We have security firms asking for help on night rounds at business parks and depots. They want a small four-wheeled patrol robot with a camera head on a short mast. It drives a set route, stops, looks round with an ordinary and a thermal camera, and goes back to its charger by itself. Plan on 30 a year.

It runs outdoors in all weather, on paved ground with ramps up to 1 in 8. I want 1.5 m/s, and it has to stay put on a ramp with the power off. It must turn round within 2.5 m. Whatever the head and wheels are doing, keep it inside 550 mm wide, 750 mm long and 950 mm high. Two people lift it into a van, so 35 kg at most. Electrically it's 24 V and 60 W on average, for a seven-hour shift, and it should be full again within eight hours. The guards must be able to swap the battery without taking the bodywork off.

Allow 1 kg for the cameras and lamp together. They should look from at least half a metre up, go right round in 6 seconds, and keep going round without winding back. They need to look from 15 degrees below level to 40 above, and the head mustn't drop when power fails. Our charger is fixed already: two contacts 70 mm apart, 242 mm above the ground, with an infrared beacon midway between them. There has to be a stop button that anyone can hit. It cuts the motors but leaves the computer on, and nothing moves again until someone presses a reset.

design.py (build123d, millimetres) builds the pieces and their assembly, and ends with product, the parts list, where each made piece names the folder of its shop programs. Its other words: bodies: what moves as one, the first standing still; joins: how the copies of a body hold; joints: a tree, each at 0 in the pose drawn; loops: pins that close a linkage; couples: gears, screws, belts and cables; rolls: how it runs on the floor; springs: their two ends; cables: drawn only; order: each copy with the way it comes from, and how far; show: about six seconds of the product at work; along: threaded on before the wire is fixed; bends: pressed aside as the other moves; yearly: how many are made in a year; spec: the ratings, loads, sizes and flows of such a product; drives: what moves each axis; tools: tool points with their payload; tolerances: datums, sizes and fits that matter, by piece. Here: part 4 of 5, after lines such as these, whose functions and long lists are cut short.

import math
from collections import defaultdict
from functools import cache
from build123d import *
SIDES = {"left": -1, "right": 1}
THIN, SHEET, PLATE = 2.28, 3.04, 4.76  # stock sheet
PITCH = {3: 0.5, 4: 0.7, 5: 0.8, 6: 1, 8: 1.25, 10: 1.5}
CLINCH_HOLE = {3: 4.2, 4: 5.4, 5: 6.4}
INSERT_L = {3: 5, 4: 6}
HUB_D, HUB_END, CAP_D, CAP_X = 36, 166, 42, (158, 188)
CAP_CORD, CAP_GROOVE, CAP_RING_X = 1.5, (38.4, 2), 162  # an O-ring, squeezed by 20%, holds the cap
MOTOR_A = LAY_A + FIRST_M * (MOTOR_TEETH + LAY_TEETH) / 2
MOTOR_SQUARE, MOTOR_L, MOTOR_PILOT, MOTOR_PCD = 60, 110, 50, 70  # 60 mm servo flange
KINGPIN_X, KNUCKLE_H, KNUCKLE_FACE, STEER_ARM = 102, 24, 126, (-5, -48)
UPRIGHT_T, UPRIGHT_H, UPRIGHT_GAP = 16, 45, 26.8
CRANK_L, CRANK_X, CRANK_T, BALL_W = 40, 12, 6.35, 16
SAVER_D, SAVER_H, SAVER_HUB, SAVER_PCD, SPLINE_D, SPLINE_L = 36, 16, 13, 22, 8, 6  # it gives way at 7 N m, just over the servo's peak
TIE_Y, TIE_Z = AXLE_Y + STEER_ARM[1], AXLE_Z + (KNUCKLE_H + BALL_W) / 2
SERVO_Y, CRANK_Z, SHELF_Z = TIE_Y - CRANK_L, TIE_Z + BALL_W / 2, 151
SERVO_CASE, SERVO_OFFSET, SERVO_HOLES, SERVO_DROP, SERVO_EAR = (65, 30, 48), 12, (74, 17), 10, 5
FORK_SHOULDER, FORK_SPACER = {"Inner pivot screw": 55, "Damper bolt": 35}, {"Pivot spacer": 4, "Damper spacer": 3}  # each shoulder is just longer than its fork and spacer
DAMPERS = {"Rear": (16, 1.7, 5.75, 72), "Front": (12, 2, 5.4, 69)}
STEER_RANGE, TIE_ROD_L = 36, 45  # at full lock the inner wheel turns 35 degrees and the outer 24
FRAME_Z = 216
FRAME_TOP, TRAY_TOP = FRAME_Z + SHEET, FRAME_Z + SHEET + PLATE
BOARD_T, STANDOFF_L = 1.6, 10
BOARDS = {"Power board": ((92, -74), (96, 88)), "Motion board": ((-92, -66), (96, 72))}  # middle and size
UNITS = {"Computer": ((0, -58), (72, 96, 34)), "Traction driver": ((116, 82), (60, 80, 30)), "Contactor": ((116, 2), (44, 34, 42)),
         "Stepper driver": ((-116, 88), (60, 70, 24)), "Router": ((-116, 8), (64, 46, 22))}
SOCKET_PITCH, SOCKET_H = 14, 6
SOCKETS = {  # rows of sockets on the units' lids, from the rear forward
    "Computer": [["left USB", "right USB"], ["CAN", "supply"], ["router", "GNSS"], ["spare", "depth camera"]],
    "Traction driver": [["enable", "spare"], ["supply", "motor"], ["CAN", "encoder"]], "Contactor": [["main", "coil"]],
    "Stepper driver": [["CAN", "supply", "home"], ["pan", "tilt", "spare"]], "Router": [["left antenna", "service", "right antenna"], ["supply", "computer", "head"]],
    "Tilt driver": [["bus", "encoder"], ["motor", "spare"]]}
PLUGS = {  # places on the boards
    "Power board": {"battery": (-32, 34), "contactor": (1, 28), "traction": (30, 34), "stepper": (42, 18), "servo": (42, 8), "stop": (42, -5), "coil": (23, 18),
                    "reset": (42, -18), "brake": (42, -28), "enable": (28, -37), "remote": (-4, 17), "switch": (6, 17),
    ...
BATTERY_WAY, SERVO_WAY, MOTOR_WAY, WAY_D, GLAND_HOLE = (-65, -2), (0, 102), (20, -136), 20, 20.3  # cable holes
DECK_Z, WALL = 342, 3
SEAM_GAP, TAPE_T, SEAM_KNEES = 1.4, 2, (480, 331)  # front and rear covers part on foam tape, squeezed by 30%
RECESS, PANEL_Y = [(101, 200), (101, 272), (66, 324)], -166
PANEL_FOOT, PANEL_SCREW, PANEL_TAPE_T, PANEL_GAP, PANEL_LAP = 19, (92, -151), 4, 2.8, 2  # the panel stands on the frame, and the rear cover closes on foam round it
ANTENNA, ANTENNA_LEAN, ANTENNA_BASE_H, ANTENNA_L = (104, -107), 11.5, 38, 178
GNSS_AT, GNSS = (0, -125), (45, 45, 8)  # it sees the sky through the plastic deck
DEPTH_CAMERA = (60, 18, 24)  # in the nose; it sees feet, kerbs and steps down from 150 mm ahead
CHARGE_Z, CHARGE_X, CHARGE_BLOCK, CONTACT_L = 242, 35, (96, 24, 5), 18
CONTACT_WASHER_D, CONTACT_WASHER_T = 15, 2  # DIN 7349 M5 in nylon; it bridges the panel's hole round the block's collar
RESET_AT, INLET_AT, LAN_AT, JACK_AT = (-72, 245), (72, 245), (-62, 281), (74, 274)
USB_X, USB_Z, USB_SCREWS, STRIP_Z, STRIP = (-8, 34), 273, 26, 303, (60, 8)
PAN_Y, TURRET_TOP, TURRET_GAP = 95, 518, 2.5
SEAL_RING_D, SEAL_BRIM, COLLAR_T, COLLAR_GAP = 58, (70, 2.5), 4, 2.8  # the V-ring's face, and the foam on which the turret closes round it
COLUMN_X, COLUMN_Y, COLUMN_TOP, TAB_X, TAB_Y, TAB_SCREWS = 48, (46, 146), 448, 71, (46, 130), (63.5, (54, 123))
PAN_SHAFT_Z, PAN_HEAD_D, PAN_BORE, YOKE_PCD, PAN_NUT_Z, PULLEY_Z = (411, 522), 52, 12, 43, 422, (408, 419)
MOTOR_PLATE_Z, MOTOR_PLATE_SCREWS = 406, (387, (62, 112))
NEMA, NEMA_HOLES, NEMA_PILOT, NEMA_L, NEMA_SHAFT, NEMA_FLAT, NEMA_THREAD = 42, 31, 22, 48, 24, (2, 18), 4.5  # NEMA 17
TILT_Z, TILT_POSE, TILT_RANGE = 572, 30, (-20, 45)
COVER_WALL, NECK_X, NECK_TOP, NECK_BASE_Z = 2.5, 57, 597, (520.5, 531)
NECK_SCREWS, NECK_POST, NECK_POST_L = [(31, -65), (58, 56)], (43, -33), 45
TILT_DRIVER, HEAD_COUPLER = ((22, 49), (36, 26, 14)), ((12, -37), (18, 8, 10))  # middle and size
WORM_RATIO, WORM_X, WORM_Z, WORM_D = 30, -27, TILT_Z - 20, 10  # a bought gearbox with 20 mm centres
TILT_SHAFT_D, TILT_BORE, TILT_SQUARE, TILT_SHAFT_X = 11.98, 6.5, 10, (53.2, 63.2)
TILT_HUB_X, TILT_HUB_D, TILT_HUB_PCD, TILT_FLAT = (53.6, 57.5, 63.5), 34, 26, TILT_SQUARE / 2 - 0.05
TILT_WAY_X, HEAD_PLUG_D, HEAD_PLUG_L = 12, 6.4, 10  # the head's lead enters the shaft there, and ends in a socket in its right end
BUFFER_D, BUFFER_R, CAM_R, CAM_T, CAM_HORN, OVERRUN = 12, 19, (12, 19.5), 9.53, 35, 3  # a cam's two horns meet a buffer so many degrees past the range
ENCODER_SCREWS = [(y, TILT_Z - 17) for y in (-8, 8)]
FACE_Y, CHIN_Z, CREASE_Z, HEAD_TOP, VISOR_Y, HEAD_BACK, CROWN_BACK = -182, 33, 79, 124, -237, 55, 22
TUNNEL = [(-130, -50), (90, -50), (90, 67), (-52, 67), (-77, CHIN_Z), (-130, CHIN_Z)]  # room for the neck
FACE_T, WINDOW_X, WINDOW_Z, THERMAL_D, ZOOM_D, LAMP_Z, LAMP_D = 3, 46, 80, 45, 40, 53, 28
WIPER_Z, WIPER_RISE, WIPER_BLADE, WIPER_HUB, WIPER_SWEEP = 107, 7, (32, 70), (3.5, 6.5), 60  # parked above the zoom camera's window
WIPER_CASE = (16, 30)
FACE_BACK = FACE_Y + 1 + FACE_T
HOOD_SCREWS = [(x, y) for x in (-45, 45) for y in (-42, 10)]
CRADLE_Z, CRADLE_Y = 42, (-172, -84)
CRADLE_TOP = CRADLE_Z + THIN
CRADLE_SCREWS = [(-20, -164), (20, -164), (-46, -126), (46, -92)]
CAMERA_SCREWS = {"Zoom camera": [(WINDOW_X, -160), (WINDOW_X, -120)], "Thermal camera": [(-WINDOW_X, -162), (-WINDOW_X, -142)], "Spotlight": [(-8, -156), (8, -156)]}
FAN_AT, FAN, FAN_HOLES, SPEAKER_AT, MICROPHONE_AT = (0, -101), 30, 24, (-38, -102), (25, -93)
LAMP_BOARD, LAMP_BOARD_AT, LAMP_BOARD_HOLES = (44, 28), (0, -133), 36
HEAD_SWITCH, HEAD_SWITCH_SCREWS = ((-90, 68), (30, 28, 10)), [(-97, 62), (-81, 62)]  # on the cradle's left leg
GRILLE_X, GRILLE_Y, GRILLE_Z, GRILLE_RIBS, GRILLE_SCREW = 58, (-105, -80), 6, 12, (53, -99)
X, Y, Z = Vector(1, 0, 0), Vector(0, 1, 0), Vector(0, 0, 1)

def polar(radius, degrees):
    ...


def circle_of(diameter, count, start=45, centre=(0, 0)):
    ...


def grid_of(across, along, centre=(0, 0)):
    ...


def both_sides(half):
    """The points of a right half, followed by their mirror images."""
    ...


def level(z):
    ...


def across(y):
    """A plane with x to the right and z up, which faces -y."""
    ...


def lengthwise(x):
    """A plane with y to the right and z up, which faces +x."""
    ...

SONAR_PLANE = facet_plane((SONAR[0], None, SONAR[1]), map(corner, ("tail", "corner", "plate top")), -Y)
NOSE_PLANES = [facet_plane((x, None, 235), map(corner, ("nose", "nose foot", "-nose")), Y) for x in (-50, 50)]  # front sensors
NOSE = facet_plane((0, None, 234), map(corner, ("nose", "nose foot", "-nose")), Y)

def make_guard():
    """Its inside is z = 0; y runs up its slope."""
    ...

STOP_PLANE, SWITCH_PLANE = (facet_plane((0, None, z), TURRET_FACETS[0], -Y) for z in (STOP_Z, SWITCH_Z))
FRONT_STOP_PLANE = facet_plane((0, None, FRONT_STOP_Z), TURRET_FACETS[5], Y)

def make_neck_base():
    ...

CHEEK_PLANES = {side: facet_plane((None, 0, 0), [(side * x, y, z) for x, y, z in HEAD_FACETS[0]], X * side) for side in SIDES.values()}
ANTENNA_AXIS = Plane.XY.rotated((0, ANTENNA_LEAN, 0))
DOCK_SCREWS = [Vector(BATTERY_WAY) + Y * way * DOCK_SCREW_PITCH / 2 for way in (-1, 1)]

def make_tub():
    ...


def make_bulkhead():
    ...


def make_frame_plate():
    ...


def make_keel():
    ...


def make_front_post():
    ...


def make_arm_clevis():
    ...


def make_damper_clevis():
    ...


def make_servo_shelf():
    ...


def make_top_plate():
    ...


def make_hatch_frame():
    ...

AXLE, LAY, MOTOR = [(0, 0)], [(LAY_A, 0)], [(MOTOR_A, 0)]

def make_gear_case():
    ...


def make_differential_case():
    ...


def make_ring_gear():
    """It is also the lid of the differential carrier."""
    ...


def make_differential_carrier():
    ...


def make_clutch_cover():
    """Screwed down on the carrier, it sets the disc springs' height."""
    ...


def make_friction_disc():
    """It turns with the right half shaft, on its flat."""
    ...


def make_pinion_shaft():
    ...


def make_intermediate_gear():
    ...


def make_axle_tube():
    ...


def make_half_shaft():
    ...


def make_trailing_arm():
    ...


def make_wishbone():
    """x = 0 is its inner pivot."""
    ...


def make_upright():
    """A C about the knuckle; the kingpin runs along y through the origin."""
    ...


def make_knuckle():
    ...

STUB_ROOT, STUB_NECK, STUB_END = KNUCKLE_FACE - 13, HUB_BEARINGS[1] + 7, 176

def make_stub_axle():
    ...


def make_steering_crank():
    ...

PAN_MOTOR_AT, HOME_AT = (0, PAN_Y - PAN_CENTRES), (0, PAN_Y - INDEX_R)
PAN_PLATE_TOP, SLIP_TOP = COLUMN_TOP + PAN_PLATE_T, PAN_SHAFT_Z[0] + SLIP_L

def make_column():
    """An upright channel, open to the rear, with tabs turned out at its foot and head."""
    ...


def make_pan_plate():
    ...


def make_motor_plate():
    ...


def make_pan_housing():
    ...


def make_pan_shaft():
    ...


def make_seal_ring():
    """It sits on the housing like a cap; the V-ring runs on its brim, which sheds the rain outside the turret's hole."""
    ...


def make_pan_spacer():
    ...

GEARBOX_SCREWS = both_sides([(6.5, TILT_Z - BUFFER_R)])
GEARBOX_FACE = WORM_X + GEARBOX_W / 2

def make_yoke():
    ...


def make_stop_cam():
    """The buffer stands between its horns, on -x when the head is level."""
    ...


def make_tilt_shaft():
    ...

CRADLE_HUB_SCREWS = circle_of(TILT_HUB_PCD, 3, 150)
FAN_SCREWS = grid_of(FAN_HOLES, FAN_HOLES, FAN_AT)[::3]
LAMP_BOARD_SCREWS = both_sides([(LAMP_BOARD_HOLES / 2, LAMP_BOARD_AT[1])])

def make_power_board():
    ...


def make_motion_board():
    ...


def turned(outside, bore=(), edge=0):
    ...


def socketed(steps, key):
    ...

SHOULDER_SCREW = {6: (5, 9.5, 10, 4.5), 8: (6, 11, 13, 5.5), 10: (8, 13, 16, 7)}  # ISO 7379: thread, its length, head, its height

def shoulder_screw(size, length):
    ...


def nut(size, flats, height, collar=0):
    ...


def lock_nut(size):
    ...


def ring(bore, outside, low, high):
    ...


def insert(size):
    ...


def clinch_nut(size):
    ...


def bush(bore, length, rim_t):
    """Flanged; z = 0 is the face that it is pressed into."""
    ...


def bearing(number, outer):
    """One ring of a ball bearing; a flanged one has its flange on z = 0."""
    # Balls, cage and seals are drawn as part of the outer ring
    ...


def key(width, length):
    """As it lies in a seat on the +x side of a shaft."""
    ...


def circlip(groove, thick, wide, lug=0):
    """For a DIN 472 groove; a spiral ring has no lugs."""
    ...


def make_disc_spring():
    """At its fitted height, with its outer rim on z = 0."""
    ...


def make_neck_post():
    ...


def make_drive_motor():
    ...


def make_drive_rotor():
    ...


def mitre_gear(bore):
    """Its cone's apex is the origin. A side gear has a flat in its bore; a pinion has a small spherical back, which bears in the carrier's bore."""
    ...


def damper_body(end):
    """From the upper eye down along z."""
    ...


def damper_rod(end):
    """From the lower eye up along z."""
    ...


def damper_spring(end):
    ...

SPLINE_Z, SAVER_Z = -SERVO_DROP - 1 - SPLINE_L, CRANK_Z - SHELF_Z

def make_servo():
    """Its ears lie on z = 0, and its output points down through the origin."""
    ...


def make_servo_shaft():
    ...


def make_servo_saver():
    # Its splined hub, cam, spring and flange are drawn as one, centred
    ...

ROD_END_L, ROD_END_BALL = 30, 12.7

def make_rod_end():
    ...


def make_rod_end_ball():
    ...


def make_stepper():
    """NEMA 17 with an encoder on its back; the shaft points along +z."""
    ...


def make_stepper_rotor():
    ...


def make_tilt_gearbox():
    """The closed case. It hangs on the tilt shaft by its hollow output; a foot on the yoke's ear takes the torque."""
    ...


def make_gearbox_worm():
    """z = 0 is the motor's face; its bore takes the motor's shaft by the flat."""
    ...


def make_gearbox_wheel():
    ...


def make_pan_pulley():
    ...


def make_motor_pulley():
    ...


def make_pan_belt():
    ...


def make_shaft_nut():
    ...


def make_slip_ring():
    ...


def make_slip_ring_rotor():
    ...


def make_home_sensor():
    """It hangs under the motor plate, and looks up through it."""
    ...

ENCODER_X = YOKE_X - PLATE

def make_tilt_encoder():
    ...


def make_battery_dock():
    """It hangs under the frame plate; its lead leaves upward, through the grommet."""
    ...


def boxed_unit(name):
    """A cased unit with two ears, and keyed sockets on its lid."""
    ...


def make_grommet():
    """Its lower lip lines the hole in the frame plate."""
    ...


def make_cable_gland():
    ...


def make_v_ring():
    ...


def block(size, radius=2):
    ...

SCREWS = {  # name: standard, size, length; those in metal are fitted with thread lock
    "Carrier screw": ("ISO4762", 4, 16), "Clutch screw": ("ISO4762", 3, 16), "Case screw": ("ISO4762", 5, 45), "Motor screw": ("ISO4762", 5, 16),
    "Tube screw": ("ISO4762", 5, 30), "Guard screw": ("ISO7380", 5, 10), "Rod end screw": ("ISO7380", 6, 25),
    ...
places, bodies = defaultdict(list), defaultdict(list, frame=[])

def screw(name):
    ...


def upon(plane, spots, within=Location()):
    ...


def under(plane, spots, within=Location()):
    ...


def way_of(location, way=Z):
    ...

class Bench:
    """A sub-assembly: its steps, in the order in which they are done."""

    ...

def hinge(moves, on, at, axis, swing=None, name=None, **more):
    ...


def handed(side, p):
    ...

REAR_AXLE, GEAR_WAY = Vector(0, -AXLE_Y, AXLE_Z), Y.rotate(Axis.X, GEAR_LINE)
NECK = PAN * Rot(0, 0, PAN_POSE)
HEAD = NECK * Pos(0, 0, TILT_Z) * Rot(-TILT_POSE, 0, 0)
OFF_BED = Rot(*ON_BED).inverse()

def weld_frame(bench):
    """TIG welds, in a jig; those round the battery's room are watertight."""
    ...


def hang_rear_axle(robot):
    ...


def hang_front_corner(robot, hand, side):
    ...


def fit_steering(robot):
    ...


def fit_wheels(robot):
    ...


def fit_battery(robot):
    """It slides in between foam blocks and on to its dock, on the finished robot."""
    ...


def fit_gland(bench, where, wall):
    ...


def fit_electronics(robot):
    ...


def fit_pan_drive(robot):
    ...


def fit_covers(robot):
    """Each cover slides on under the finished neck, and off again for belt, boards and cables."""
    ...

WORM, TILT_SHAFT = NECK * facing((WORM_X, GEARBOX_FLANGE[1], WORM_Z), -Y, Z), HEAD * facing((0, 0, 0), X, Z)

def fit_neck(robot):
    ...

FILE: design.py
def fit_head(robot):
    sensors, top, leg = Bench("cradle with sensors", "head"), level(CRADLE_TOP), TILT_HUB_X[2] + THIN
    cradle = sensors.put("Cradle", HEAD)
    sensors.each("Standoff", upon(level(CRADLE_Z), LAMP_BOARD_SCREWS, HEAD), press=cradle)
    sensors.put("Lamp board", HEAD * Pos(*LAMP_BOARD_AT, CRADLE_Z + STANDOFF_L))
    sensors.each("Board screw", upon(level(CRADLE_Z + STANDOFF_L + BOARD_T), LAMP_BOARD_SCREWS, HEAD))
    sensors.put("Fan", *upon(top, [FAN_AT], HEAD))
    sensors.each("Fan screw", upon(top.offset(10), FAN_SCREWS, HEAD))
    sensors.each("Fan nut", under(level(CRADLE_Z), FAN_SCREWS, HEAD))
    sensors.put("Speaker", *upon(top, [SPEAKER_AT], HEAD), glue=cradle)
    sensors.put("Microphone", *upon(top, [MICROPHONE_AT], HEAD), glue=cradle)
    sensors.put("Head switch", *upon(lengthwise(-TILT_HUB_X[2]), HEAD_SWITCH[:1], HEAD), way_of(HEAD))
    sensors.each("Sensor screw", under(lengthwise(-leg), HEAD_SWITCH_SCREWS, HEAD))
    for name, spots in CAMERA_SCREWS.items():
        sensors.put(name, HEAD)
        sensors.each("Head screw", under(level(CRADLE_Z), spots, HEAD))

    face, plane = Bench("face with windows", "head"), across(FACE_BACK)
    plate = face.put("Face plate", HEAD * plane.location, glue="Head shell-1")
    for name, spot in ("Thermal window", (-WINDOW_X, WINDOW_Z)), ("Camera window", (WINDOW_X, WINDOW_Z)), ("Lamp window", (0, LAMP_Z)):
        face.put(name, *upon(plane, [spot], HEAD), glue=plate)
    wiper, = upon(plane.offset(FACE_T), [(0, WIPER_Z)], HEAD)
    hinge("wiper", "head", wiper.position, -way_of(wiper), range=[0, WIPER_SWEEP])
    face.unit(["Wiper motor", "Wiper shaft"], wiper, ("head", "wiper"), -way_of(wiper))
    face.put("Panel nut M8", wiper)
    face.unit(["Wiper arm", "Wiper blade"], wiper, ("wiper", "wiper"))
    face.each("Sensor screw", [wiper * Pos(0, 0, WIPER_HUB[1])], body="wiper")

    bench = Bench("sensor head", "head")
    shell = bench.put("Head shell", HEAD)
    bench.each("Insert M3", upon(level(CRADLE_Z), CRADLE_SCREWS, HEAD), press=shell)
    grille = Bench("grille with inserts", "head")
    grille.each("Insert M3", upon(level(CHIN_Z), both_sides([GRILLE_SCREW]), HEAD), press=grille.put("Grille", HEAD))
    bench.take(grille, -way_of(HEAD), 30)
    bench.each("Head screw", upon(level(CHIN_Z + COVER_WALL), both_sides([GRILLE_SCREW]), HEAD))
    bench.take(sensors, way_of(HEAD), 110)
    bench.each("Head screw", upon(top, CRADLE_SCREWS, HEAD), 70)
    bench.take(face, way_of(HEAD, -Y), 20)
    hood, roof = Bench("hood with inserts", "head"), TUNNEL[2][1]
    hood.each("Insert M3", under(level(roof + COVER_WALL), HOOD_SCREWS, HEAD), press=hood.put("Hood", HEAD * OFF_BED))
    bench.take(hood, way_of(HEAD), 60)  # on a film of non-setting sealant
    bench.each("Head screw", under(level(roof), HOOD_SCREWS, HEAD))
    robot.take(bench, way_of(HEAD), 110)
    robot.each("Hub screw", upon(lengthwise(leg), CRADLE_HUB_SCREWS, HEAD), body="head")
    robot.each("Hub screw", under(lengthwise(-leg), CRADLE_HUB_SCREWS, HEAD), body="head")
    robot.put("Head plug", TILT_SHAFT * Pos(0, 0, TILT_SHAFT_X[1]), body="head")  # it waits in the right cheek until the head is on
    for plane in CHEEK_PLANES.values():
        robot.put("Cheek cap", HEAD * plane.location, travel=10, body="head", snap=shell)


def build_robot():
    robot = Bench("robot")
    weld_frame(robot)
    for way in MOTOR_WAY, SERVO_WAY:
        fit_gland(robot, Pos(*way, FRAME_TOP), SHEET)
    hang_rear_axle(robot)
    fit_steering(robot)
    for hand, side in SIDES.items():
        hang_front_corner(robot, hand, side)
        robot.each("Rod end screw", [Pos(side * (KINGPIN_X + STEER_ARM[0]), TIE_Y, TIE_Z + BALL_W / 2)], body=f"{hand} knuckle")
    fit_electronics(robot)
    fit_pan_drive(robot)
    fit_neck(robot)
    fit_head(robot)
    fit_covers(robot)
    fit_wheels(robot)
    fit_battery(robot)
    return robot.steps


order = build_robot()

# ---------------------------------------------------------------- what each piece is

BODY_PAINT, BLACK_PAINT, BLACK_ANODISE = "#8a8d91 paint", "#1c1c1e paint", "#1e1e20 anodised"
SHEET_ALU, BAR_ALU = "aluminium 5052-H32", "aluminium 6061-T6"
MADE = [  # material, finish, pieces
    ("ASA", BODY_PAINT, ["Rear deck", "Rear fender left", "Rear fender right", "Front fender left", "Front fender right", "Turret rear", "Turret front", "Neck base", "Neck cover", "Head shell", "Hood"]),
    ("PA12", "black plastic", ["Cheek cap", "Grille", "Charging block"]),
    ("acrylic", "#ecece8 plastic", ["Fender plate"]),
    ("acrylic", "#0c0c0e plastic", ["Face plate"]),
    ("foam", "black foam", ["Battery pad", "Battery guide", "Hatch seal"]),
    ("rubber EPDM", "black rubber", ["Switch gasket"]),
    (SHEET_ALU, BODY_PAINT, ["Switch plate"]),
    (SHEET_ALU, BLACK_PAINT, ["Tub", "Bulkhead", "Hatch frame", "Hatch", "Frame plate", "Servo shelf", "End panel"]),
    (SHEET_ALU, "aluminium", ["Top plate", "Column", "Pan plate", "Motor plate", "Yoke", "Cradle"]),
    ("aluminium 6063-T6", BLACK_PAINT, ["Keel", "Front post", "Arm clevis", "Damper clevis"]),
    ("mild steel S235", "#2c2c2e paint", ["Guard"]),
    (BAR_ALU, BLACK_ANODISE, ["Gear case", "Differential case", "Axle tube", "Trailing arm", "Rear rim", "Front rim", "Wishbone", "Upright", "Knuckle", "Steering crank"]),
    (BAR_ALU, "aluminium", ["Hub cap", "Hub spacer", "Pan housing", "Pan shaft", "Pan spacer", "Seal ring", "Stop cam", "Tilt hub"]),
    ("case-hardening steel 16MnCr5", "steel", ["Ring gear", "Pinion shaft", "Intermediate gear"]),
    ("alloy steel 42CrMo4", "blackened steel", ["Differential carrier", "Clutch cover"]),
    ("alloy steel 42CrMo4", "zinc steel", ["Half shaft", "Stub axle"]),
    ("stainless steel 420", "stainless steel", ["Tilt shaft"]),
    ("phosphor bronze", "bronze", ["Friction disc"]),
    ("brass C360", "nickel", ["Charging contact"]),
    ("FR4", "green plastic", ["Power board", "Motion board", "Lamp board"])]


def thread(male, size, pitch, start, end):
    return {"male": male, "d": size, "pitch": pitch, "from": Z * start if isinstance(start, (int, float)) else start, "to": Z * end if isinstance(end, (int, float)) else end}


def tapped(plane, spots, depth, size=3):
    return [thread(False, size, PITCH[size], plane.from_local_coords(Vector(p)), plane.from_local_coords(Vector(p) - Z * depth)) for p in spots]


def bought(name, finish, material, grams, threads=(), **more):
    return {"bought": name, "finish": finish, "material": material, "grams": grams, **({"threads": list(threads)} if threads else {}), **more}


def pivot_screw(size, length):
    metric, tail, *_ = SHOULDER_SCREW[size]
    return bought(f"shoulder screw ISO 7379 {size} x {length}, M{metric}, class 12.9, zinc flake", "zinc steel", "alloy steel 42CrMo4", round(0.0062 * size ** 2 * (length + 20)), [thread(True, metric, PITCH[metric], -length, -length - tail)])


def barrel(size, depth):
    return [thread(True, size, 1, 0, -depth)]


DRIVE_MOTOR = "brushless motor 60 mm, 24 V 200 W 3000 rpm 0.64 N m, pinion shaft, with Hall sensors, encoder and spring-applied brake 1 N m"
SERVO = "geared servo 24 V 6 N m, 200:1, with absolute encoder, CAN, IP67"
STEPPER = "stepper motor NEMA 17, 24 V 1.7 A 0.45 N m, with encoder"
DAMPER = {end: f"coil-over oil damper with bump stops and preload collar, stroke {2 * stroke}, spring wire {wire}, {coils} coils, free length {free}" for end, (stroke, wire, coils, free) in DAMPERS.items()}
ROD_END = "rod end M6 female, wide ball"
GEARBOX = "self-locking worm gearbox 30:1 for NEMA 17, 5 N m: hardened and ground worm, throated bronze wheel, sealed with grease, slip clutch 8 N m, hollow output 12"
WIPER, WIPER_ARM = "self-parking wiper gear motor 12 V 1.5 W 0.2 N m, with shaft seal and run input", "sprung wiper arm 70 mm with rubber blade"
HEAD_PLUG = "push-pull connector 6.4 mm, 6 poles 2 A"
SLIP_RING, TILT_ENCODER = "capsule slip ring 22 mm, 12 ways 2 A, with Ethernet", "hollow-shaft magnetic absolute encoder 12 mm, 14 bit, 5 V"
STEEL, BLACK = ("steel", "steel"), ("black plastic", "ABS")
RUBBER, NICKEL, CASED = ("black rubber", "rubber NBR"), ("nickel", "brass"), (BLACK_ANODISE, "aluminium")
BOUGHT = {
    **{name: {"bought": f"{standard} M{size}x{length}", "finish": "blackened steel" if name in ("Cover screw", "Turret screw", "Case screw") else "stainless steel"} for name, (standard, size, length) in SCREWS.items()},
    **{f"Lock nut M{size}": {"bought": f"ISO7040 M{size}"} for size in (5, 6, 8, 10)},
    "Washer M4": {"bought": "ISO7089 M4"}, "Washer M8": {"bought": "ISO7089 M8"}, "Washer M10": bought("heavy washer DIN 7349 M10", "zinc steel", "steel", 12),
    **{name: bought(f"spacer washer 6.4 x 12 x {thick}", "zinc steel", "steel", round(0.64 * thick, 1)) for name, thick in FORK_SPACER.items()},
    **{f"Insert M{size}": {"bought": f"INSERT M{size}x{length}"} for size, length in INSERT_L.items()},
    **{f"Panel nut M{size}": bought(f"panel nut M{size} x 1", *NICKEL, round(size / 6, 1), [thread(False, size, 1, 0, 3)]) for size in (8, 16, 20, 22)},
    **{f"Bearing {number} {part}": {"bought": f"BEARING {number}"} for number in ("6804", "608") for part in ("inner", "outer")},
    **{f"Bearing {number} {part}": bought(f"ball bearing {number}-2RS", *STEEL, grams) for number, rings in (("6002", (10, 20)), ("6001", (7, 15)), ("6806", (8, 17)), ("F6801", (2, 5))) for part, grams in zip(("inner", "outer"), rings)},
    "Clinch nut M4": {"bought": "CLINCH M4"}, "Clinch nut M5": {"bought": "CLINCH M5"}, "Fan nut": {"bought": "ISO4032 M3"},
    "Standoff": {"bought": f"STANDOFF M3x{STANDOFF_L}"}, "Insulating washer": bought(f"nylon washer DIN 7349 M5, 5.3 x {CONTACT_WASHER_D} x {CONTACT_WASHER_T}", "white plastic", "PA6", 0.4),
    "Dowel": {"bought": "ISO2338 4x16"}, "Cross pin": {"bought": "ISO2338 6x55"}, "Cap ring": {"bought": f"ORING {HUB_D}x{CAP_CORD}"},
    "Tie rod": {"bought": f"ROD M6x{TIE_ROD_L}"}, "Tie rod nut": {"bought": "ISO4035 M6"},
    "Arm pivot screw": pivot_screw(8, 20), "Kingpin": pivot_screw(8, UPRIGHT_H), **{name: pivot_screw(6, length) for name, length in FORK_SHOULDER.items()},
    "Lower pivot screw": pivot_screw(6, 40), "Upper pivot screw": pivot_screw(6, 65), "Damper screw": pivot_screw(10, 25),
    "Pivot bush": bought("flanged plain bush 8 x 10 x 6", "bronze", "sintered bronze", 2),
    "Wishbone bush": bought("flanged plain bush 6 x 8 x 10", "bronze", "sintered bronze", 2.5),
    "Gear key": bought("parallel key DIN 6885 A 4 x 4 x 8", *STEEL, 1), "Hub key": bought("parallel key DIN 6885 A 5 x 5 x 25", *STEEL, 5),
    "Tube circlip": bought("spiral circlip without lugs, for a DIN 472 groove 32 x 1.2", "blackened steel", "spring steel", 2, flexible=True),
    "Hub circlip": bought("circlip DIN 472 28 x 1.2", "blackened steel", "spring steel", 2, flexible=True),
    "Pan circlip": bought("spiral circlip without lugs, for a DIN 472 groove 42 x 1.75", "blackened steel", "spring steel", 5, flexible=True),
    "Wave washer": bought("wave spring washer 35 x 41.5, free height 2", "steel", "spring steel", 1.5, flexible=True),
    "Shaft nut": bought("self-locking shaft nut M30 x 1.5", *STEEL, 43, [thread(False, 30, 1.5, 0, -7)]),
    "Disc spring": bought("disc spring DIN 2093 B 35.5 x 18.3 x 1.25, free height 2.25", "blackened steel", "spring steel", 7), "Spring pin": bought("slotted spring pin ISO 8752 4 x 24", "steel", "spring steel", 1.4),
    "Neck post": bought(f"hexagon spacer M3 x {NECK_POST_L}, male and female", *NICKEL, 9, [thread(True, 3, PITCH[3], 0, -5), *tapped(level(NECK_POST_L), AXLE, 7)]),
    "Lip seal": bought("radial shaft seal 12 x 22 x 5", *RUBBER, 3), "V ring": bought("V-ring seal VA-50, for shafts of 48 to 53, 9 high free and 7 fitted", "black rubber", "rubber EPDM", 3),
    "Grommet": bought(f"split cable grommet {WAY_D} x 11", "black rubber", "rubber EPDM", 1.5),
    "Cable bush": bought("nylon cable bush 12 x 10", "black plastic", "PA6", 0.2),
    "Tilt buffer": bought("stop buffer 12 x 10: polyurethane on a steel core of 9, stud M5, hexagon socket", "black rubber", "steel", 6, [thread(True, 5, PITCH[5], 0, -6)]),
    "Tyre": bought("airless ribbed tyre 200 x 62, seat 120", "black rubber", "rubber NR", 650),
    "Side gear": bought("mitre gear m1.5, 18 teeth, hardened, bore 10 with flat", *STEEL, 21),
    "Spider pinion": bought("mitre gear m1.5, 18 teeth, hardened, bore 6, spherical back for a carrier of 40", *STEEL, 18),
    "Drive motor": bought(DRIVE_MOTOR, *CASED, 1250), "Drive rotor": bought(DRIVE_MOTOR, *STEEL, 300),
    **{f"{end} damper {part}": bought(name, *rest) for end, name in DAMPER.items() for part, *rest in (("body", *CASED, 35), ("rod", "blackened steel", "steel", 25), ("spring", BLACK_PAINT, "spring steel", 10))},
    "Steering servo": bought(SERVO, *CASED, 165, tapped(level(SERVO_EAR), grid_of(*SERVO_HOLES, (SERVO_OFFSET, 0)), SERVO_EAR)),
    "Servo shaft": bought(SERVO, "stainless steel", "stainless steel 420", 7, tapped(level(SPLINE_Z), AXLE, -9, 4)),
    "Servo saver": bought("self-centring servo saver, 7 N m, spline 8 mm with 15 teeth", "zinc steel", "steel", 85, tapped(level(SAVER_Z), circle_of(SAVER_PCD, 4), 7)),
    "Rod end": bought(ROD_END, "zinc steel", "steel", 20, [thread(False, 6, PITCH[6], X * ROD_END_L, X * (ROD_END_L - 14))]), "Rod end ball": bought(ROD_END, *STEEL, 7),
    "Stepper motor": bought(STEPPER, BLACK_PAINT, "steel", 260, tapped(Plane.XY, grid_of(NEMA_HOLES, NEMA_HOLES), NEMA_THREAD)), "Stepper rotor": bought(STEPPER, *STEEL, 80),
    "Tilt gearbox": bought(GEARBOX, *CASED, 120, tapped(lengthwise(-ENCODER_X), GEARBOX_SCREWS, -9, 4) + tapped(lengthwise(GEARBOX_FACE), [(0, TILT_Z - BUFFER_R)], 6.5, 5)),
    "Gearbox worm": bought(GEARBOX, *STEEL, 18), "Gearbox wheel": bought(GEARBOX, "bronze", "phosphor bronze", 65),
    "Pan pulley": bought("timing pulley HTD 3M, 90 teeth, finished to order: dished, bore 30, keyway 4, index hole 6", "aluminium", "aluminium", 145),
    "Motor pulley": bought("timing pulley HTD 3M, 18 teeth, clamp hub 5", "aluminium", "aluminium", 12),
    "Pan belt": bought("toothed belt HTD 330-3M-9, 3 mm pitch", "black rubber", "rubber CR", 7),
    "Slip ring": bought(SLIP_RING, *BLACK, 25), "Slip ring rotor": bought(SLIP_RING, *BLACK, 8),
    "Home sensor": bought("reflective optical home sensor 5 V", *BLACK, 4),
    "Tilt encoder": bought(TILT_ENCODER, *BLACK, 14, tapped(lengthwise(ENCODER_X), ENCODER_SCREWS, 7)), "Tilt encoder magnet": bought(TILT_ENCODER, *STEEL, 5),
    "Battery": bought("lithium battery pack 24 V 20 Ah with protection board (BMS), thermistor, 30 A fuse, remote switch input and handle", "#23408e plastic", "ABS", 4500),
    "Battery dock": bought("floating blind-mate battery socket, 2 poles 40 A and 2 signal poles, with lead", "black plastic", "PA6", 70, tapped(Plane.XY, [p - Vector(BATTERY_WAY) for p in DOCK_SCREWS], 10, 4)),
    "Hatch spacer": bought("spacer washer 4.3 x 8 x 2", "stainless steel", "stainless steel 304", 0.6),
    "Cable gland": bought("cable gland M20 x 1.5 with multi-hole insert, IP68", "black plastic", "PA6", 9, [thread(True, 20, 1.5, 0, -9)]),
    "Gland nut": bought("lock nut M20 x 1.5 for a cable gland", *NICKEL, 4, [thread(False, 20, 1.5, 0, 3)]),
    **{f"{cover} tape {hand}": bought(f"self-adhesive closed-cell EPDM foam tape {WALL} x {TAPE_T}", "black foam", "foam", 0.3) for cover in ("Deck", "Turret") for hand in SIDES},
    **{name: bought(f"self-adhesive closed-cell EPDM foam tape {size}", "black foam", "foam", grams) for name, size, grams in
       (("Panel tape", f"{WALL + 2 * PANEL_LAP} x {PANEL_TAPE_T}", 1.4), ("Turret collar", f"6 x {COLLAR_T}", 0.7))},
    "Edge seal": bought("self-adhesive closed-cell EPDM foam angle 9 x 6", "black foam", "foam", 8),
    "Computer": bought("fanless embedded computer 12 V 15 W with GNSS and IMU", *CASED, 350),
    "Traction driver": bought("brushless motor driver 24 V 25 A peak, CAN, with brake output and hardware enable input", *CASED, 220),
    "Stepper driver": bought("closed-loop stepper driver 24 V 2 A, CAN, with home input and loop-through socket", *CASED, 130),
    "Tilt driver": bought("miniature closed-loop stepper driver 24 V 2 A, CAN, with input for an absolute encoder", *CASED, 30),
    "Head coupler": bought("self-adhesive coupler with two latching sockets, 6 poles 2 A", *BLACK, 3),
    "Head socket": bought(HEAD_PLUG, *NICKEL, 2), "Head plug": bought(HEAD_PLUG, *NICKEL, 4),
    "Head switch": bought("Ethernet switch module, 3 ports, 12 V 0.5 W", *CASED, 15, tapped(Plane.XY, [Vector(p) - Vector(HEAD_SWITCH[0]) for p in HEAD_SWITCH_SCREWS], -5)),
    "GNSS antenna": bought("active GNSS patch antenna with ground plane, adhesive on its top", *BLACK, 45),
    "Depth camera": bought("time-of-flight depth camera, 100 x 75 degrees pitched 20 down, 0.1 to 5 m, USB 5 V 2.5 W, IP67", *CASED, 60),
    "Router": bought("LTE and Wi-Fi router 12 V 4 W", *CASED, 110), "Contactor": bought("DC contactor 24 V 50 A, coil 2 W", *BLACK, 130),
    "Emergency stop button": bought("emergency stop button 22 mm, latching, two NC contacts, IP65", "#e6e6e6 plastic", "PC", 45, barrel(22, 14)),
    "Main switch": bought("latching push switch 22 mm, 24 V 5 A, IP65", "stainless steel", "stainless steel 304", 35, barrel(22, 14)),
    "Reset button": bought("push button 16 mm with ring light, two NO contacts, IP65", "stainless steel", "stainless steel 304", 15, barrel(16, 12)),
    "Charging inlet": bought("circular socket GX16, 24 V 10 A, with cap", *NICKEL, 18, barrel(16, 12)),
    "Network socket": bought("RJ45 panel socket M20 with rubber cap", *BLACK, 16, barrel(20, 12)),
    "Service socket": bought("M8 panel socket for CAN, with cap", *BLACK, 5, barrel(8, 10)),
    "USB socket": bought("sealed USB-A panel socket with gasket, IP67 when open", *BLACK, 10, tapped(Plane.XY, both_sides([(USB_SCREWS / 2, 0)]), 8)),
    "Light strip": bought("LED light bar 5 V 0.5 W", "#b4b4b4 plastic", "PC", 4), "Docking sensor": bought("infrared docking receiver 5 V", *BLACK, 2),
    "Ultrasonic sensor": bought("sealed ultrasonic sensor 40 kHz, 5 V", *BLACK, 12),
    "Antenna mount": bought("slanted bulkhead antenna mount with O-ring", *BLACK, 30, [thread(True, 6, PITCH[6], 0, -14), thread(False, 6, PITCH[6], ANTENNA_AXIS.z_dir * ANTENNA_BASE_H, ANTENNA_AXIS.z_dir * (ANTENNA_BASE_H - 10))]),
    "Antenna": bought("whip antenna 700 to 2700 MHz, 140 mm", "white plastic", "ASA", 16, [thread(True, 6, PITCH[6], 0, -8)]),
    "Zoom camera": bought("1080p zoom block camera 12 V 4 W, Ethernet, with audio", *CASED, 230, tapped(level(CRADLE_TOP), CAMERA_SCREWS["Zoom camera"], -7)),
    "Thermal camera": bought("thermal camera 640 x 480, 12 V 2 W, Ethernet", *CASED, 120, tapped(level(CRADLE_TOP), CAMERA_SCREWS["Thermal camera"], -7)),
    "Spotlight": bought("LED spotlight 9 V 3 W with reflector and heat sink", "#f4f4f0 plastic", "aluminium", 40, tapped(level(CRADLE_TOP), CAMERA_SCREWS["Spotlight"], -7)),
    "Thermal window": bought("germanium window 45 x 3", "#55565a plastic", "glass", 25), "Camera window": bought("coated glass window 40 x 3", "clear", "glass", 9),
    "Lamp window": bought("glass window 28 x 3", "clear", "glass", 5),
    "Wiper motor": bought(WIPER, *CASED, 22, [thread(True, 8, 1, -FACE_T, 3)]), "Wiper shaft": bought(WIPER, "stainless steel", "stainless steel 304", 3, tapped(level(WIPER_HUB[1] - 0.2), AXLE, 7.8)),
    "Wiper arm": bought(WIPER_ARM, "#2c2c2e paint", "stainless steel 304", 6), "Wiper blade": bought(WIPER_ARM, "black rubber", "rubber EPDM", 0.4),
    "Fan": bought("fan 30 x 10, 12 V 0.8 W", *BLACK, 8), "Speaker": bought("waterproof speaker 28 mm, 8 ohm 2 W", *BLACK, 10), "Microphone": bought("electret microphone 9.7 mm", "aluminium", "aluminium", 1)}

pieces = {name: {"folder": name.lower().replace(" ", "_"), "material": material, "finish": finish} for material, finish, names in MADE for name in names} | BOUGHT
pieces["Hood"]["inside"] = BLACK_PAINT
pieces["Stub axle"]["threads"] = [thread(True, 10, PITCH[10], STUB_ROOT, KNUCKLE_FACE - 2.5), thread(True, 8, PITCH[8], STUB_NECK + 2.5, STUB_END)]
pieces["Knuckle"]["threads"] = [thread(False, 10, PITCH[10], X * (KNUCKLE_FACE - KINGPIN_X), X * 8), thread(False, 6, PITCH[6], Vector(*STEER_ARM, -KNUCKLE_H / 2), Vector(*STEER_ARM, KNUCKLE_H / 2))]


# ---------------------------------------------------------------- harness

POWER, SIGNAL, NETWORK = "red rubber", "grey rubber", "blue rubber"
CABLE_BEND = 3.3  # diameters


def cable(d, finish, *way):
    """A cable along straight legs with rounded corners; a name in the way says which body carries the points after it."""
    body, owners, points = "frame", [], []
    for item in way:
        if isinstance(item, str):
            body = item
        else:
            owners.append(body)
            points.append(({"neck": NECK, "head": HEAD}.get(body, Pos()) * Pos(Vector(item))).position)
    legs = [(b - a).normalized() for a, b in zip(points, points[1:])]
    through = [[owners[0], points[0], legs[0]]]
    for body, p, before, after in zip(owners[1:], points[1:], legs, legs[1:]):
        reach = CABLE_BEND * d * math.tan(math.radians(before.get_angle(after)) / 2)
        through += [[body, p - before * reach, before], [body, p + after * reach, after]]
    return {"d": d, "finish": finish, "through": through + [[owners[-1], points[-1], legs[-1]]]}


def terminal(part, name):
    """A plug on a board, or a socket on a unit's lid."""
    if part == "Lamp board":
        return Vector(*LAMP_BOARD_AT, CRADLE_Z + STANDOFF_L + BOARD_T) + Vector(PLUGS[part][name])
    if part in BOARDS:
        return Vector(*BOARDS[part][0], FRAME_TOP + STANDOFF_L + BOARD_T) + Vector(PLUGS[part][name])
    (centre, size), rows = UNITS.get(part, TILT_DRIVER), SOCKETS[part]
    row = next(row for row in rows if name in row)
    return Vector(*centre, (TRAY_TOP if part in UNITS else NECK_BASE_Z[1]) + size[2] + SOCKET_H) + Vector(row.index(name) - (len(row) - 1) / 2, rows.index(row) - (len(rows) - 1) / 2) * SOCKET_PITCH


def up_from(part, name, z):
    foot = terminal(part, name)
    return [foot, (foot.X, foot.Y, z)]


def down_to(part, name, z):
    return up_from(part, name, z)[::-1]


def jumper(d, finish, start, end, z, *by):
    return cable(d, finish, *up_from(*start, z), *[(*p, z) for p in by], *down_to(*end, z))


def behind_panel(spot, depth, y, z=None):
    x, height, *_ = spot
    return [(x, PANEL_Y - THIN + depth, height), (x, y, height), *[(x, y, z)] * bool(z)]


def behind_sonar(plane, side):
    return [handed(side, plane.origin - plane.z_dir * depth) for depth in (16, 34)]


def to_drive_motor(shift, x, z):
    """Down through the gland, and across the sprung axle in an S that takes up its travel."""
    gland, hole = REAR_AXLE + X * x + GEAR_WAY * (MOTOR_A + MOTOR_SQUARE / 2), Vector(MOTOR_WAY) + Vector(shift)
    return [hole + Z * z, hole + Z * (FRAME_Z - 20), "axle", gland + GEAR_WAY * 32, gland]


def to_slip_ring(angle, z):
    lead = Vector(0, PAN_Y) + polar(2.2, angle)
    return [(lead.X * 11, COLUMN_Y[0] - 10, z), lead + Z * z, lead + Z * (MOTOR_PLATE_Z - SHEET - 2)]


def down_hole(hole, shift, z, end):
    return [(hole[0] + shift, hole[1], height) for height in (z, end)]


def beside_column(plane, depth, side, z):
    start = plane.origin - plane.z_dir * depth
    return [start + X * side * 11, start + X * side * 42, (side * 42, start.Y, z)]


def up_pan_shaft(x, y, z):
    return ["neck", (x, y, SLIP_TOP), (x, y, z)]


def on_coupler(side, z):
    (x, y), size = HEAD_COUPLER
    return [(x + 4 * side, y, height) for height in (NECK_BASE_Z[1] + size[2], z)]


def into_switch(aft, up, x):
    (y, z), size = HEAD_SWITCH
    return [(place, y + aft * SOCKET_PITCH / 2, z + up * SOCKET_PITCH / 2) for place in (x, size[2] + 3 - TILT_HUB_X[2])]


SERVO_TOP, ELBOW_X = SHELF_Z - SERVO_DROP + SERVO_CASE[2], TILT_SHAFT_X[1] + HEAD_PLUG_L

# Rails
#   battery  24 V, 30 A fuse and BMS in the pack, which the main switch turns on; charged at 4 A from the inlet or the contacts, each through its own fuse and diode
#   drive    24 V 20 A from the power board's blade fuse, through the contactor; a 5 A branch feeds both stepper drivers and the servo, and a 2 A branch the head's 12 V converter
#   run      24 V 0.4 A from the logic fuse, through the stop buttons and the self-holding relay: contactor's coil, brake, and the traction driver's enable
#   12 V     two 2 A converters on the power board: one for computer and router, and one behind the contactor for the head, so that a stop cuts fan and wiper
#   5 V      2 A converter on the power board, for the motion board and its sensors
# Loads and inputs
#   drive motor (10 A, 20 A peak): traction driver, motor cable; Hall sensors and encoder: the same driver, encoder cable
#   brake (0.3 A): brake cable, between the run rail and the traction driver's brake output, so that either closes it
#   steering servo (2 A peak) with its encoder: servo supply from the power board, CAN from the motion board
#   pan motor (1.7 A) with encoder, and home sensor: stepper driver, a cable each
#   tilt motor (1.7 A) with encoder, and tilt encoder: tilt driver in the neck, a cable each
#   slip ring, 10 of its 12 ways: 24 V (2) and CAN (2) for the tilt driver; 12 V (2) and Ethernet (4) for the head
#   stop buttons, rear and front, in series: a contact of each in each lead of the contactor's coil; those in the first lead also drop the relay, which only the reset button picks up again
#   ultrasonic sensors, docking sensor, light strip: motion board, a cable each; it also reads the battery, run, drive and dock voltages
#   GNSS antenna and depth camera: computer, a cable each
#   both cameras: head switch; speaker and microphone: zoom camera; their 12 V, spotlight, fan and wiper: lamp board
# On the boards, plugs with unlike pins differ in series, number of ways or gender; spare ways stay empty
# Cables to the covers have a plug each and 300 mm of slack in a tied loop, which is left off; a cable of several cores is drawn as one
cables = [
    cable(7, POWER, *up_from("Power board", "battery", 284), (25, -2, 284), *down_hole(BATTERY_WAY, 1.8, 284, FRAME_Z)),

    cable(3, SIGNAL, *up_from("Power board", "remote", 321), *down_hole(BATTERY_WAY, -3.7, 321, FRAME_Z)),
    cable(3, SIGNAL, *beside_column(SWITCH_PLANE, 22, -1, 326), *down_to("Power board", "switch", 326)),
    cable(4, POWER, *beside_column(STOP_PLANE, 27, 1, 312), (125, -30, 312), *down_to("Power board", "stop", 312)),
    cable(4, POWER, *beside_column(FRONT_STOP_PLANE, 27, -1, 0)[:2], *beside_column(STOP_PLANE, 27, -1, 0)[1::-1]),  # from button to button, past the pan housing
    cable(3, POWER, *behind_panel(Vector(RESET_AT) - Y * 4, 24, -112), (-20, -112, 250), (111, -123, 254), (111, -92, 254), *down_to("Power board", "reset", 254)),
    jumper(6, POWER, ("Power board", "contactor"), ("Contactor", "main"), 294),
    jumper(3, POWER, ("Power board", "coil"), ("Contactor", "coil"), 284),
    jumper(6, POWER, ("Power board", "traction"), ("Traction driver", "supply"), 280, (150, 5)),
    cable(6, POWER, *up_from("Traction driver", "motor", 296), (156, 20, 296), (156, -136, 296), *to_drive_motor((0, -2.4), 90, 296)),
    cable(4, SIGNAL, *up_from("Traction driver", "encoder", 288), (166, 50, 288), (166, -126, 288), *to_drive_motor((-1.5, 2.8), 70, 288)),
    cable(3, POWER, *up_from("Power board", "brake", 262), (134, -133, 262), *to_drive_motor((2.2, 2.8), 80, 262)),
    jumper(3, SIGNAL, ("Power board", "enable"), ("Traction driver", "enable"), 306, (100, 0)),
    jumper(4, POWER, ("Power board", "stepper"), ("Stepper driver", "supply"), 302, (-60, 10)),
    cable(4, POWER, *up_from("Power board", "servo", 273), (70, -10, 273), (22, 36, 273), *down_hole(SERVO_WAY, 3, 273, SERVO_TOP)),
    jumper(4, POWER, ("Power board", "computer"), ("Computer", "supply"), 278),
    jumper(3, POWER, ("Power board", "router"), ("Router", "supply"), 292),
    cable(3, POWER, *up_from("Power board", "head", 307), *to_slip_ring(0, 307)),
    jumper(4, POWER, ("Power board", "motion"), ("Motion board", "supply"), 262, (72, -118), (-45, -112)),
    cable(4, POWER, *behind_panel(INLET_AT, 16, -124, 282), *down_to("Power board", "inlet", 282)),
    *[cable(2, POWER, *behind_panel((side * CHARGE_X, CHARGE_Z), CONTACT_L - CHARGE_BLOCK[2], -124, 268), *down_to("Power board", "contacts", 268)) for side in SIDES.values()],

    # CAN
    jumper(3, SIGNAL, ("Motion board", "computer"), ("Computer", "CAN"), 275),
    jumper(3, SIGNAL, ("Motion board", "traction"), ("Traction driver", "CAN"), 297, (40, 10)),
    jumper(3, SIGNAL, ("Motion board", "stepper"), ("Stepper driver", "CAN"), 266, (-145, 0)),
    cable(3, SIGNAL, *up_from("Motion board", "servo", 266), (-22, 20, 266), *down_hole(SERVO_WAY, -3, 266, SERVO_TOP)),
    cable(3, SIGNAL, *behind_panel(JACK_AT, 14, -143, 317), *down_to("Motion board", "service", 317)),

    # Sensors and panel fittings
    *[cable(3, SIGNAL, *behind_sonar(SONAR_PLANE, side), *down_to("Motion board", f"{hand} rear sonar", 286)) for hand, side in SIDES.items()],
    *[cable(3, SIGNAL, *behind_sonar(NOSE_PLANES[1], side), (side * 2 - 77, 170, 238), (side * 2 - 77, -14, 256), (side * 2 - 88, -46 - 2 * side, 258), *down_to("Motion board", f"{hand} front sonar", 258)) for hand, side in SIDES.items()],
    cable(3, SIGNAL, *behind_panel(RESET_AT, 24, -130, 268), *down_to("Motion board", "reset", 268)),
    cable(2, SIGNAL, *behind_panel((0, STRIP_Z), 7, -148), *down_to("Motion board", "strip", STRIP_Z)),
    cable(2, SIGNAL, *behind_panel((0, CHARGE_Z), 7, -148), *down_to("Motion board", "dock", 254)),

    # Network, USB and antennas
    jumper(4, NETWORK, ("Computer", "router"), ("Router", "computer"), 280),
    cable(4, NETWORK, *behind_panel(LAN_AT, 24, -128), *down_to("Router", "service", 272)),
    *[cable(3, SIGNAL, *behind_panel((x, USB_Z), 24 + THIN, -120), *down_to("Computer", f"{hand} USB", 276)) for hand, x in zip(SIDES, USB_X)],
    *[cable(3, SIGNAL, *[(side * ANTENNA[0], ANTENNA[1], z) for z in (DECK_Z - 14, 310)], *down_to("Router", f"{hand} antenna", 310)) for hand, side in SIDES.items()],
    cable(3, SIGNAL, (GNSS_AT[0] + 7, GNSS_AT[1] + GNSS[1] / 2, 334), *down_to("Computer", "GNSS", 334)),
    cable(3, SIGNAL, *[NOSE.origin - NOSE.z_dir * (DEPTH_CAMERA[2] + more) for more in (0, 18)], (77, 185, 262), (77, 30, 250), (30, -15, 276), *down_to("Computer", "depth camera", 276)),

    # Up the column
    cable(3, NETWORK, *up_from("Router", "head", 288), *to_slip_ring(240, 288)),
    cable(4, POWER, *up_from("Stepper driver", "tilt", 282), (-62, 34, 282), *to_slip_ring(120, 282)),
    cable(5, POWER, *up_from("Stepper driver", "pan", 294), (-90, 96, 294), (-75, 36, 294), *[Vector(*PAN_MOTOR_AT, z) + polar(r, 135) + polar(12, 225) for r, z in ((44, 294), (44, 362), (NEMA / 2, 362))]),
    cable(2, SIGNAL, *up_from("Stepper driver", "home", 277), (-60, 40, 277), (-30, 40, 277), *[(*HOME_AT, z) for z in (277, MOTOR_PLATE_Z - SHEET - 12)]),

    # From the slip ring into neck and head
    cable(4, POWER, *up_pan_shaft(1.8, 1.8, 545), (15, 20, 566), *down_to("Tilt driver", "bus", 566)),
    cable(5, POWER, "neck", *up_from("Tilt driver", "motor", 567.5), (WORM_X + NEMA / 2, 60, 567.5)),
    cable(3, SIGNAL, "neck", *up_from("Tilt driver", "encoder", 563), (26, -2, TILT_Z - 17), (ENCODER_X - 9, -2, TILT_Z - 17)),
    cable(3, NETWORK, *up_pan_shaft(-1, -2, WORM_Z), *on_coupler(-1, WORM_Z)[::-1]),
    cable(3, NETWORK, "neck", *on_coupler(1, WORM_Z), (TILT_WAY_X - 1.2, -12, WORM_Z), "head", (TILT_WAY_X - 1.2, 0, -12), (TILT_WAY_X - 1.2, 0, 1.3), (TILT_SHAFT_X[1] - HEAD_PLUG_L, 0, 1.3)),
    cable(3, NETWORK, "head", (ELBOW_X, -2, 2), (ELBOW_X, -72, 82), (0, -72, 82), *into_switch(1, 1, -30)),
    cable(2, POWER, "head", (ELBOW_X - 3, -2, 2), (ELBOW_X - 3, -80, 77), (20, -80, 86), *down_to("Lamp board", "supply", 86)),
    cable(3, NETWORK, "head", (WINDOW_X, -106, 66), (WINDOW_X, -83, 61), *into_switch(1, -1, -30)),
    cable(3, NETWORK, "head", (10 - WINDOW_X, -134, 88), (10 - WINDOW_X, -118, 88), *into_switch(-1, 1, -36)),
    cable(2, POWER, "head", *up_from("Lamp board", "switch", 64), *into_switch(-1, -1, -30)),
    cable(2, POWER, "head", *up_from("Lamp board", "camera", 82), (WINDOW_X - 21, -143, 82)),
    cable(2, POWER, "head", *up_from("Lamp board", "thermal", 82), (18 - WINDOW_X, -143, 82)),
    cable(2, POWER, "head", *up_from("Lamp board", "spotlight", 76), (0, -170, 76), (0, -170, CRADLE_TOP + 22)),
    cable(1.5, POWER, "head", *up_from("Lamp board", "fan", 70), (*FAN_AT, 70), (*FAN_AT, CRADLE_TOP + 10)),
    cable(3, POWER, "head", *up_from("Lamp board", "wiper", 72), (-8, -128, 86), (0, -128, WIPER_Z), (0, FACE_BACK + WIPER_CASE[1], WIPER_Z)),
    cable(1.5, SIGNAL, "head", (*SPEAKER_AT, CRADLE_TOP + 7), (*SPEAKER_AT, 75), (0, -112, 75), (WINDOW_X - 21, -112, 75)),
    cable(1.5, SIGNAL, "head", (*MICROPHONE_AT, CRADLE_TOP + 5), (*MICROPHONE_AT, 68), (WINDOW_X - 15, -106, 68))]

if __name__ == "__main__":
    assembly = Compound(children=[
        *[at * make_tub() for at in places["Tub"]],  # Tub
        *[at * make_bulkhead() for at in places["Bulkhead"]],  # Bulkhead
        *[at * make_hatch_frame() for at in places["Hatch frame"]],  # Hatch frame
        *[at * make_arm_clevis() for at in places["Arm clevis"]],  # Arm clevis
        *[at * make_servo_shelf() for at in places["Servo shelf"]],  # Servo shelf
        *[at * make_keel() for at in places["Keel"]],  # Keel
        *[at * make_front_post() for at in places["Front post"]],  # Front post
        *[at * make_frame_plate() for at in places["Frame plate"]],  # Frame plate
        *[at * make_damper_clevis() for at in places["Damper clevis"]],  # Damper clevis
        *[at * clinch_nut(5) for at in places["Clinch nut M5"]],  # Clinch nut M5
        *[at * make_cable_gland() for at in places["Cable gland"]],  # Cable gland
        *[at * nut(20, 24, 3) for at in places["Gland nut"]],  # Gland nut
        *[at * make_gear_case() for at in places["Gear case"]],  # Gear case
        *[at * turned([(4, 0, 16)], edge=0.4) for at in places["Dowel"]],  # Dowel
        *[at * make_pinion_shaft() for at in places["Pinion shaft"]],  # Pinion shaft
        *[at * key(4, 8) for at in places["Gear key"]],  # Gear key
        *[at * make_intermediate_gear() for at in places["Intermediate gear"]],  # Intermediate gear
        *[at * bearing("608", False) for at in places["Bearing 608 inner"]],  # Bearing 608 inner
        *[at * bearing("608", True) for at in places["Bearing 608 outer"]],  # Bearing 608 outer
        *[at * make_differential_carrier() for at in places["Differential carrier"]],  # Differential carrier
        *[at * mitre_gear(10) for at in places["Side gear"]],  # Side gear
        *[at * mitre_gear(6.05) for at in places["Spider pinion"]],  # Spider pinion
        *[at * turned([(6, 0, 55)], edge=0.4) for at in places["Cross pin"]],  # Cross pin
        *[at * make_ring_gear() for at in places["Ring gear"]],  # Ring gear
        *[at * screw("Carrier screw") for at in places["Carrier screw"]],  # Carrier screw
        *[at * make_friction_disc() for at in places["Friction disc"]],  # Friction disc
        *[at * make_disc_spring() for at in places["Disc spring"]],  # Disc spring
        *[at * make_clutch_cover() for at in places["Clutch cover"]],  # Clutch cover
        *[at * screw("Clutch screw") for at in places["Clutch screw"]],  # Clutch screw
        *[at * bearing("6804", False) for at in places["Bearing 6804 inner"]],  # Bearing 6804 inner
        *[at * bearing("6804", True) for at in places["Bearing 6804 outer"]],  # Bearing 6804 outer
        *[at * make_differential_case() for at in places["Differential case"]],  # Differential case
        *[at * screw("Case screw") for at in places["Case screw"]],  # Case screw
        *[at * make_drive_motor() for at in places["Drive motor"]],  # Drive motor
        *[at * make_drive_rotor() for at in places["Drive rotor"]],  # Drive rotor
        *[at * screw("Motor screw") for at in places["Motor screw"]],  # Motor screw
        *[at * make_axle_tube() for at in places["Axle tube"]],  # Axle tube
        *[at * ring(11.94, 22, 0, 5) for at in places["Lip seal"]],  # Lip seal
        *[at * make_half_shaft() for at in places["Half shaft"]],  # Half shaft
        *[at * bearing("6002", False) for at in places["Bearing 6002 inner"]],  # Bearing 6002 inner
        *[at * bearing("6002", True) for at in places["Bearing 6002 outer"]],  # Bearing 6002 outer
        *[at * circlip(33.7, 1.2, 2.4) for at in places["Tube circlip"]],  # Tube circlip
        *[at * make_trailing_arm() for at in places["Trailing arm"]],  # Trailing arm
        *[at * bush(8, 6, 1.25) for at in places["Pivot bush"]],  # Pivot bush
        *[at * screw("Tube screw") for at in places["Tube screw"]],  # Tube screw
        *[at * key(5, 25) for at in places["Hub key"]],  # Hub key
        *[at * shoulder_screw(8, 20) for at in places["Arm pivot screw"]],  # Arm pivot screw
        *[at * lock_nut(6) for at in places["Lock nut M6"]],  # Lock nut M6
        *[at * damper_spring("Rear") for at in places["Rear damper spring"]],  # Rear damper spring
        *[at * damper_body("Rear") for at in places["Rear damper body"]],  # Rear damper body
        *[at * damper_rod("Rear") for at in places["Rear damper rod"]],  # Rear damper rod
        *[at * shoulder_screw(6, FORK_SHOULDER["Damper bolt"]) for at in places["Damper bolt"]],  # Damper bolt
        *[at * ring(6.4, 12, 0, FORK_SPACER["Damper spacer"]) for at in places["Damper spacer"]],  # Damper spacer
        *[at * shoulder_screw(10, 25) for at in places["Damper screw"]],  # Damper screw
        *[at * make_guard() for at in places["Guard"]],  # Guard
        *[at * screw("Guard screw") for at in places["Guard screw"]],  # Guard screw
        *[at * make_servo() for at in places["Steering servo"]],  # Steering servo
        *[at * make_servo_shaft() for at in places["Servo shaft"]],  # Servo shaft
        *[at * make_servo_saver() for at in places["Servo saver"]],  # Servo saver
        *[at * screw("Saver screw") for at in places["Saver screw"]],  # Saver screw
        *[at * screw("Servo screw") for at in places["Servo screw"]],  # Servo screw
        *[at * make_steering_crank() for at in places["Steering crank"]],  # Steering crank
        *[at * turned([(6, -TIE_ROD_L, 0)]) for at in places["Tie rod"]],  # Tie rod
        *[at * nut(6, 10, 3.2) for at in places["Tie rod nut"]],  # Tie rod nut
        *[at * make_rod_end() for at in places["Rod end"]],  # Rod end
        *[at * make_rod_end_ball() for at in places["Rod end ball"]],  # Rod end ball
        *[at * screw("Rod end screw") for at in places["Rod end screw"]],  # Rod end screw
        *[at * screw("Crank screw") for at in places["Crank screw"]],  # Crank screw
        *[at * make_wishbone() for at in places["Wishbone"]],  # Wishbone
        *[at * bush(6, 10, 2) for at in places["Wishbone bush"]],  # Wishbone bush
        *[at * shoulder_screw(6, FORK_SHOULDER["Inner pivot screw"]) for at in places["Inner pivot screw"]],  # Inner pivot screw
        *[at * ring(6.4, 12, 0, FORK_SPACER["Pivot spacer"]) for at in places["Pivot spacer"]],  # Pivot spacer
        *[at * lock_nut(5) for at in places["Lock nut M5"]],  # Lock nut M5
        *[at * make_knuckle() for at in places["Knuckle"]],  # Knuckle
        *[at * make_stub_axle() for at in places["Stub axle"]],  # Stub axle
        *[at * make_upright() for at in places["Upright"]],  # Upright
        *[at * shoulder_screw(8, UPRIGHT_H) for at in places["Kingpin"]],  # Kingpin
        *[at * damper_spring("Front") for at in places["Front damper spring"]],  # Front damper spring
        *[at * damper_body("Front") for at in places["Front damper body"]],  # Front damper body
        *[at * damper_rod("Front") for at in places["Front damper rod"]],  # Front damper rod
        *[at * shoulder_screw(6, 40) for at in places["Lower pivot screw"]],  # Lower pivot screw
        *[at * shoulder_screw(6, 65) for at in places["Upper pivot screw"]],  # Upper pivot screw
        *[at * make_top_plate() for at in places["Top plate"]],  # Top plate
        *[at * make_grommet() for at in places["Grommet"]],  # Grommet
        *[at * ring(3, CLINCH_HOLE[3], 0, STANDOFF_L) for at in places["Standoff"]],  # Standoff
        *[at * make_power_board() for at in places["Power board"]],  # Power board
        *[at * screw("Board screw") for at in places["Board screw"]],  # Board screw
        *[at * make_motion_board() for at in places["Motion board"]],  # Motion board
        *[at * boxed_unit("Computer") for at in places["Computer"]],  # Computer
        *[at * screw("Unit screw") for at in places["Unit screw"]],  # Unit screw
        *[at * boxed_unit("Traction driver") for at in places["Traction driver"]],  # Traction driver
        *[at * boxed_unit("Contactor") for at in places["Contactor"]],  # Contactor
        *[at * boxed_unit("Stepper driver") for at in places["Stepper driver"]],  # Stepper driver
        *[at * boxed_unit("Router") for at in places["Router"]],  # Router
        *[at * make_column() for at in places["Column"]],  # Column
        *[at * screw("Column screw") for at in places["Column screw"]],  # Column screw
        *[at * make_battery_dock() for at in places["Battery dock"]],  # Battery dock
        *[at * screw("Dock screw") for at in places["Dock screw"]],  # Dock screw
        *[at * screw("Plate screw") for at in places["Plate screw"]],  # Plate screw
        *[at * make_motor_plate() for at in places["Motor plate"]],  # Motor plate
        *[at * clinch_nut(4) for at in places["Clinch nut M4"]],  # Clinch nut M4
        *[at * make_stepper() for at in places["Stepper motor"]],  # Stepper motor
        *[at * make_stepper_rotor() for at in places["Stepper rotor"]],  # Stepper rotor
        *[at * screw("Pan motor screw") for at in places["Pan motor screw"]],  # Pan motor screw
        *[at * make_motor_pulley() for at in places["Motor pulley"]],  # Motor pulley
        *[at * make_slip_ring() for at in places["Slip ring"]],  # Slip ring
        *[at * make_slip_ring_rotor() for at in places["Slip ring rotor"]],  # Slip ring rotor
        *[at * screw("Slip ring screw") for at in places["Slip ring screw"]],  # Slip ring screw
        *[at * make_home_sensor() for at in places["Home sensor"]],  # Home sensor
        *[at * screw("Sensor screw") for at in places["Sensor screw"]],  # Sensor screw
        *[at * make_pan_belt() for at in places["Pan belt"]],  # Pan belt
        *[at * screw("Motor plate screw") for at in places["Motor plate screw"]],  # Motor plate screw
        *[at * make_pan_plate() for at in places["Pan plate"]],  # Pan plate
        *[at * make_pan_housing() for at in places["Pan housing"]],  # Pan housing
        *[at * screw("Pan housing screw") for at in places["Pan housing screw"]],  # Pan housing screw
        *[at * bearing("6806", False) for at in places["Bearing 6806 inner"]],  # Bearing 6806 inner
        *[at * bearing("6806", True) for at in places["Bearing 6806 outer"]],  # Bearing 6806 outer
        *[at * make_pan_spacer() for at in places["Pan spacer"]],  # Pan spacer
        *[at * ring(35, 41.5, 0, 0.6) for at in places["Wave washer"]],  # Wave washer
        *[at * circlip(44.5, 1.75, 3.25) for at in places["Pan circlip"]],  # Pan circlip
        *[at * make_seal_ring() for at in places["Seal ring"]],  # Seal ring
        *[at * ring(SEAL_RING_D, SEAL_RING_D + 2 * COLLAR_T, -6, 0) for at in places["Turret collar"]],  # Turret collar
        *[at * make_pan_shaft() for at in places["Pan shaft"]],  # Pan shaft
        *[at * turned([(PAN_BORE - 0.05, -2.2, 0), (15.5, 0, 1)], [(10, -2.2, 1)]) for at in places["Cable bush"]],  # Cable bush
        *[at * make_pan_pulley() for at in places["Pan pulley"]],  # Pan pulley
        *[at * make_shaft_nut() for at in places["Shaft nut"]],  # Shaft nut
        *[at * make_v_ring() for at in places["V ring"]],  # V ring
        *[at * make_yoke() for at in places["Yoke"]],  # Yoke
        *[at * make_neck_base() for at in places["Neck base"]],  # Neck base
        *[at * insert(3) for at in places["Insert M3"]],  # Insert M3
        *[at * screw("Neck screw") for at in places["Neck screw"]],  # Neck screw
        *[at * make_neck_post() for at in places["Neck post"]],  # Neck post
        *[at * boxed_unit("Tilt driver") for at in places["Tilt driver"]],  # Tilt driver
        *[at * screw("Driver screw") for at in places["Driver screw"]],  # Driver screw
        *[at * block(HEAD_COUPLER[1], 1) for at in places["Head coupler"]],  # Head coupler
        *[at * make_tilt_gearbox() for at in places["Tilt gearbox"]],  # Tilt gearbox
        *[at * make_gearbox_worm() for at in places["Gearbox worm"]],  # Gearbox worm
        *[at * make_gearbox_wheel() for at in places["Gearbox wheel"]],  # Gearbox wheel
        *[at * screw("Tilt motor screw") for at in places["Tilt motor screw"]],  # Tilt motor screw
        *[at * screw("Gearbox screw") for at in places["Gearbox screw"]],  # Gearbox screw
        *[at * socketed([(5, -6, 0), (BUFFER_D, 0, 10)], 4) for at in places["Tilt buffer"]],  # Tilt buffer
        *[at * screw("Yoke screw") for at in places["Yoke screw"]],  # Yoke screw
        *[at * make_tilt_encoder() for at in places["Tilt encoder"]],  # Tilt encoder
        *[at * ring(12.02, 17, 0, 8) for at in places["Tilt encoder magnet"]],  # Tilt encoder magnet
        *[at * bearing("F6801", False) for at in places["Bearing F6801 inner"]],  # Bearing F6801 inner
        *[at * bearing("F6801", True) for at in places["Bearing F6801 outer"]],  # Bearing F6801 outer
        *[at * make_stop_cam() for at in places["Stop cam"]],  # Stop cam
        *[at * make_tilt_shaft() for at in places["Tilt shaft"]],  # Tilt shaft
        *[at * ring(2.4, 4, -12, 12) for at in places["Spring pin"]],  # Spring pin
        *[at * turned([(HEAD_PLUG_D, -HEAD_PLUG_L, 0)], [(0, -HEAD_PLUG_L, -7), (4.6, -7, 0)]) for at in places["Head socket"]],  # Head socket
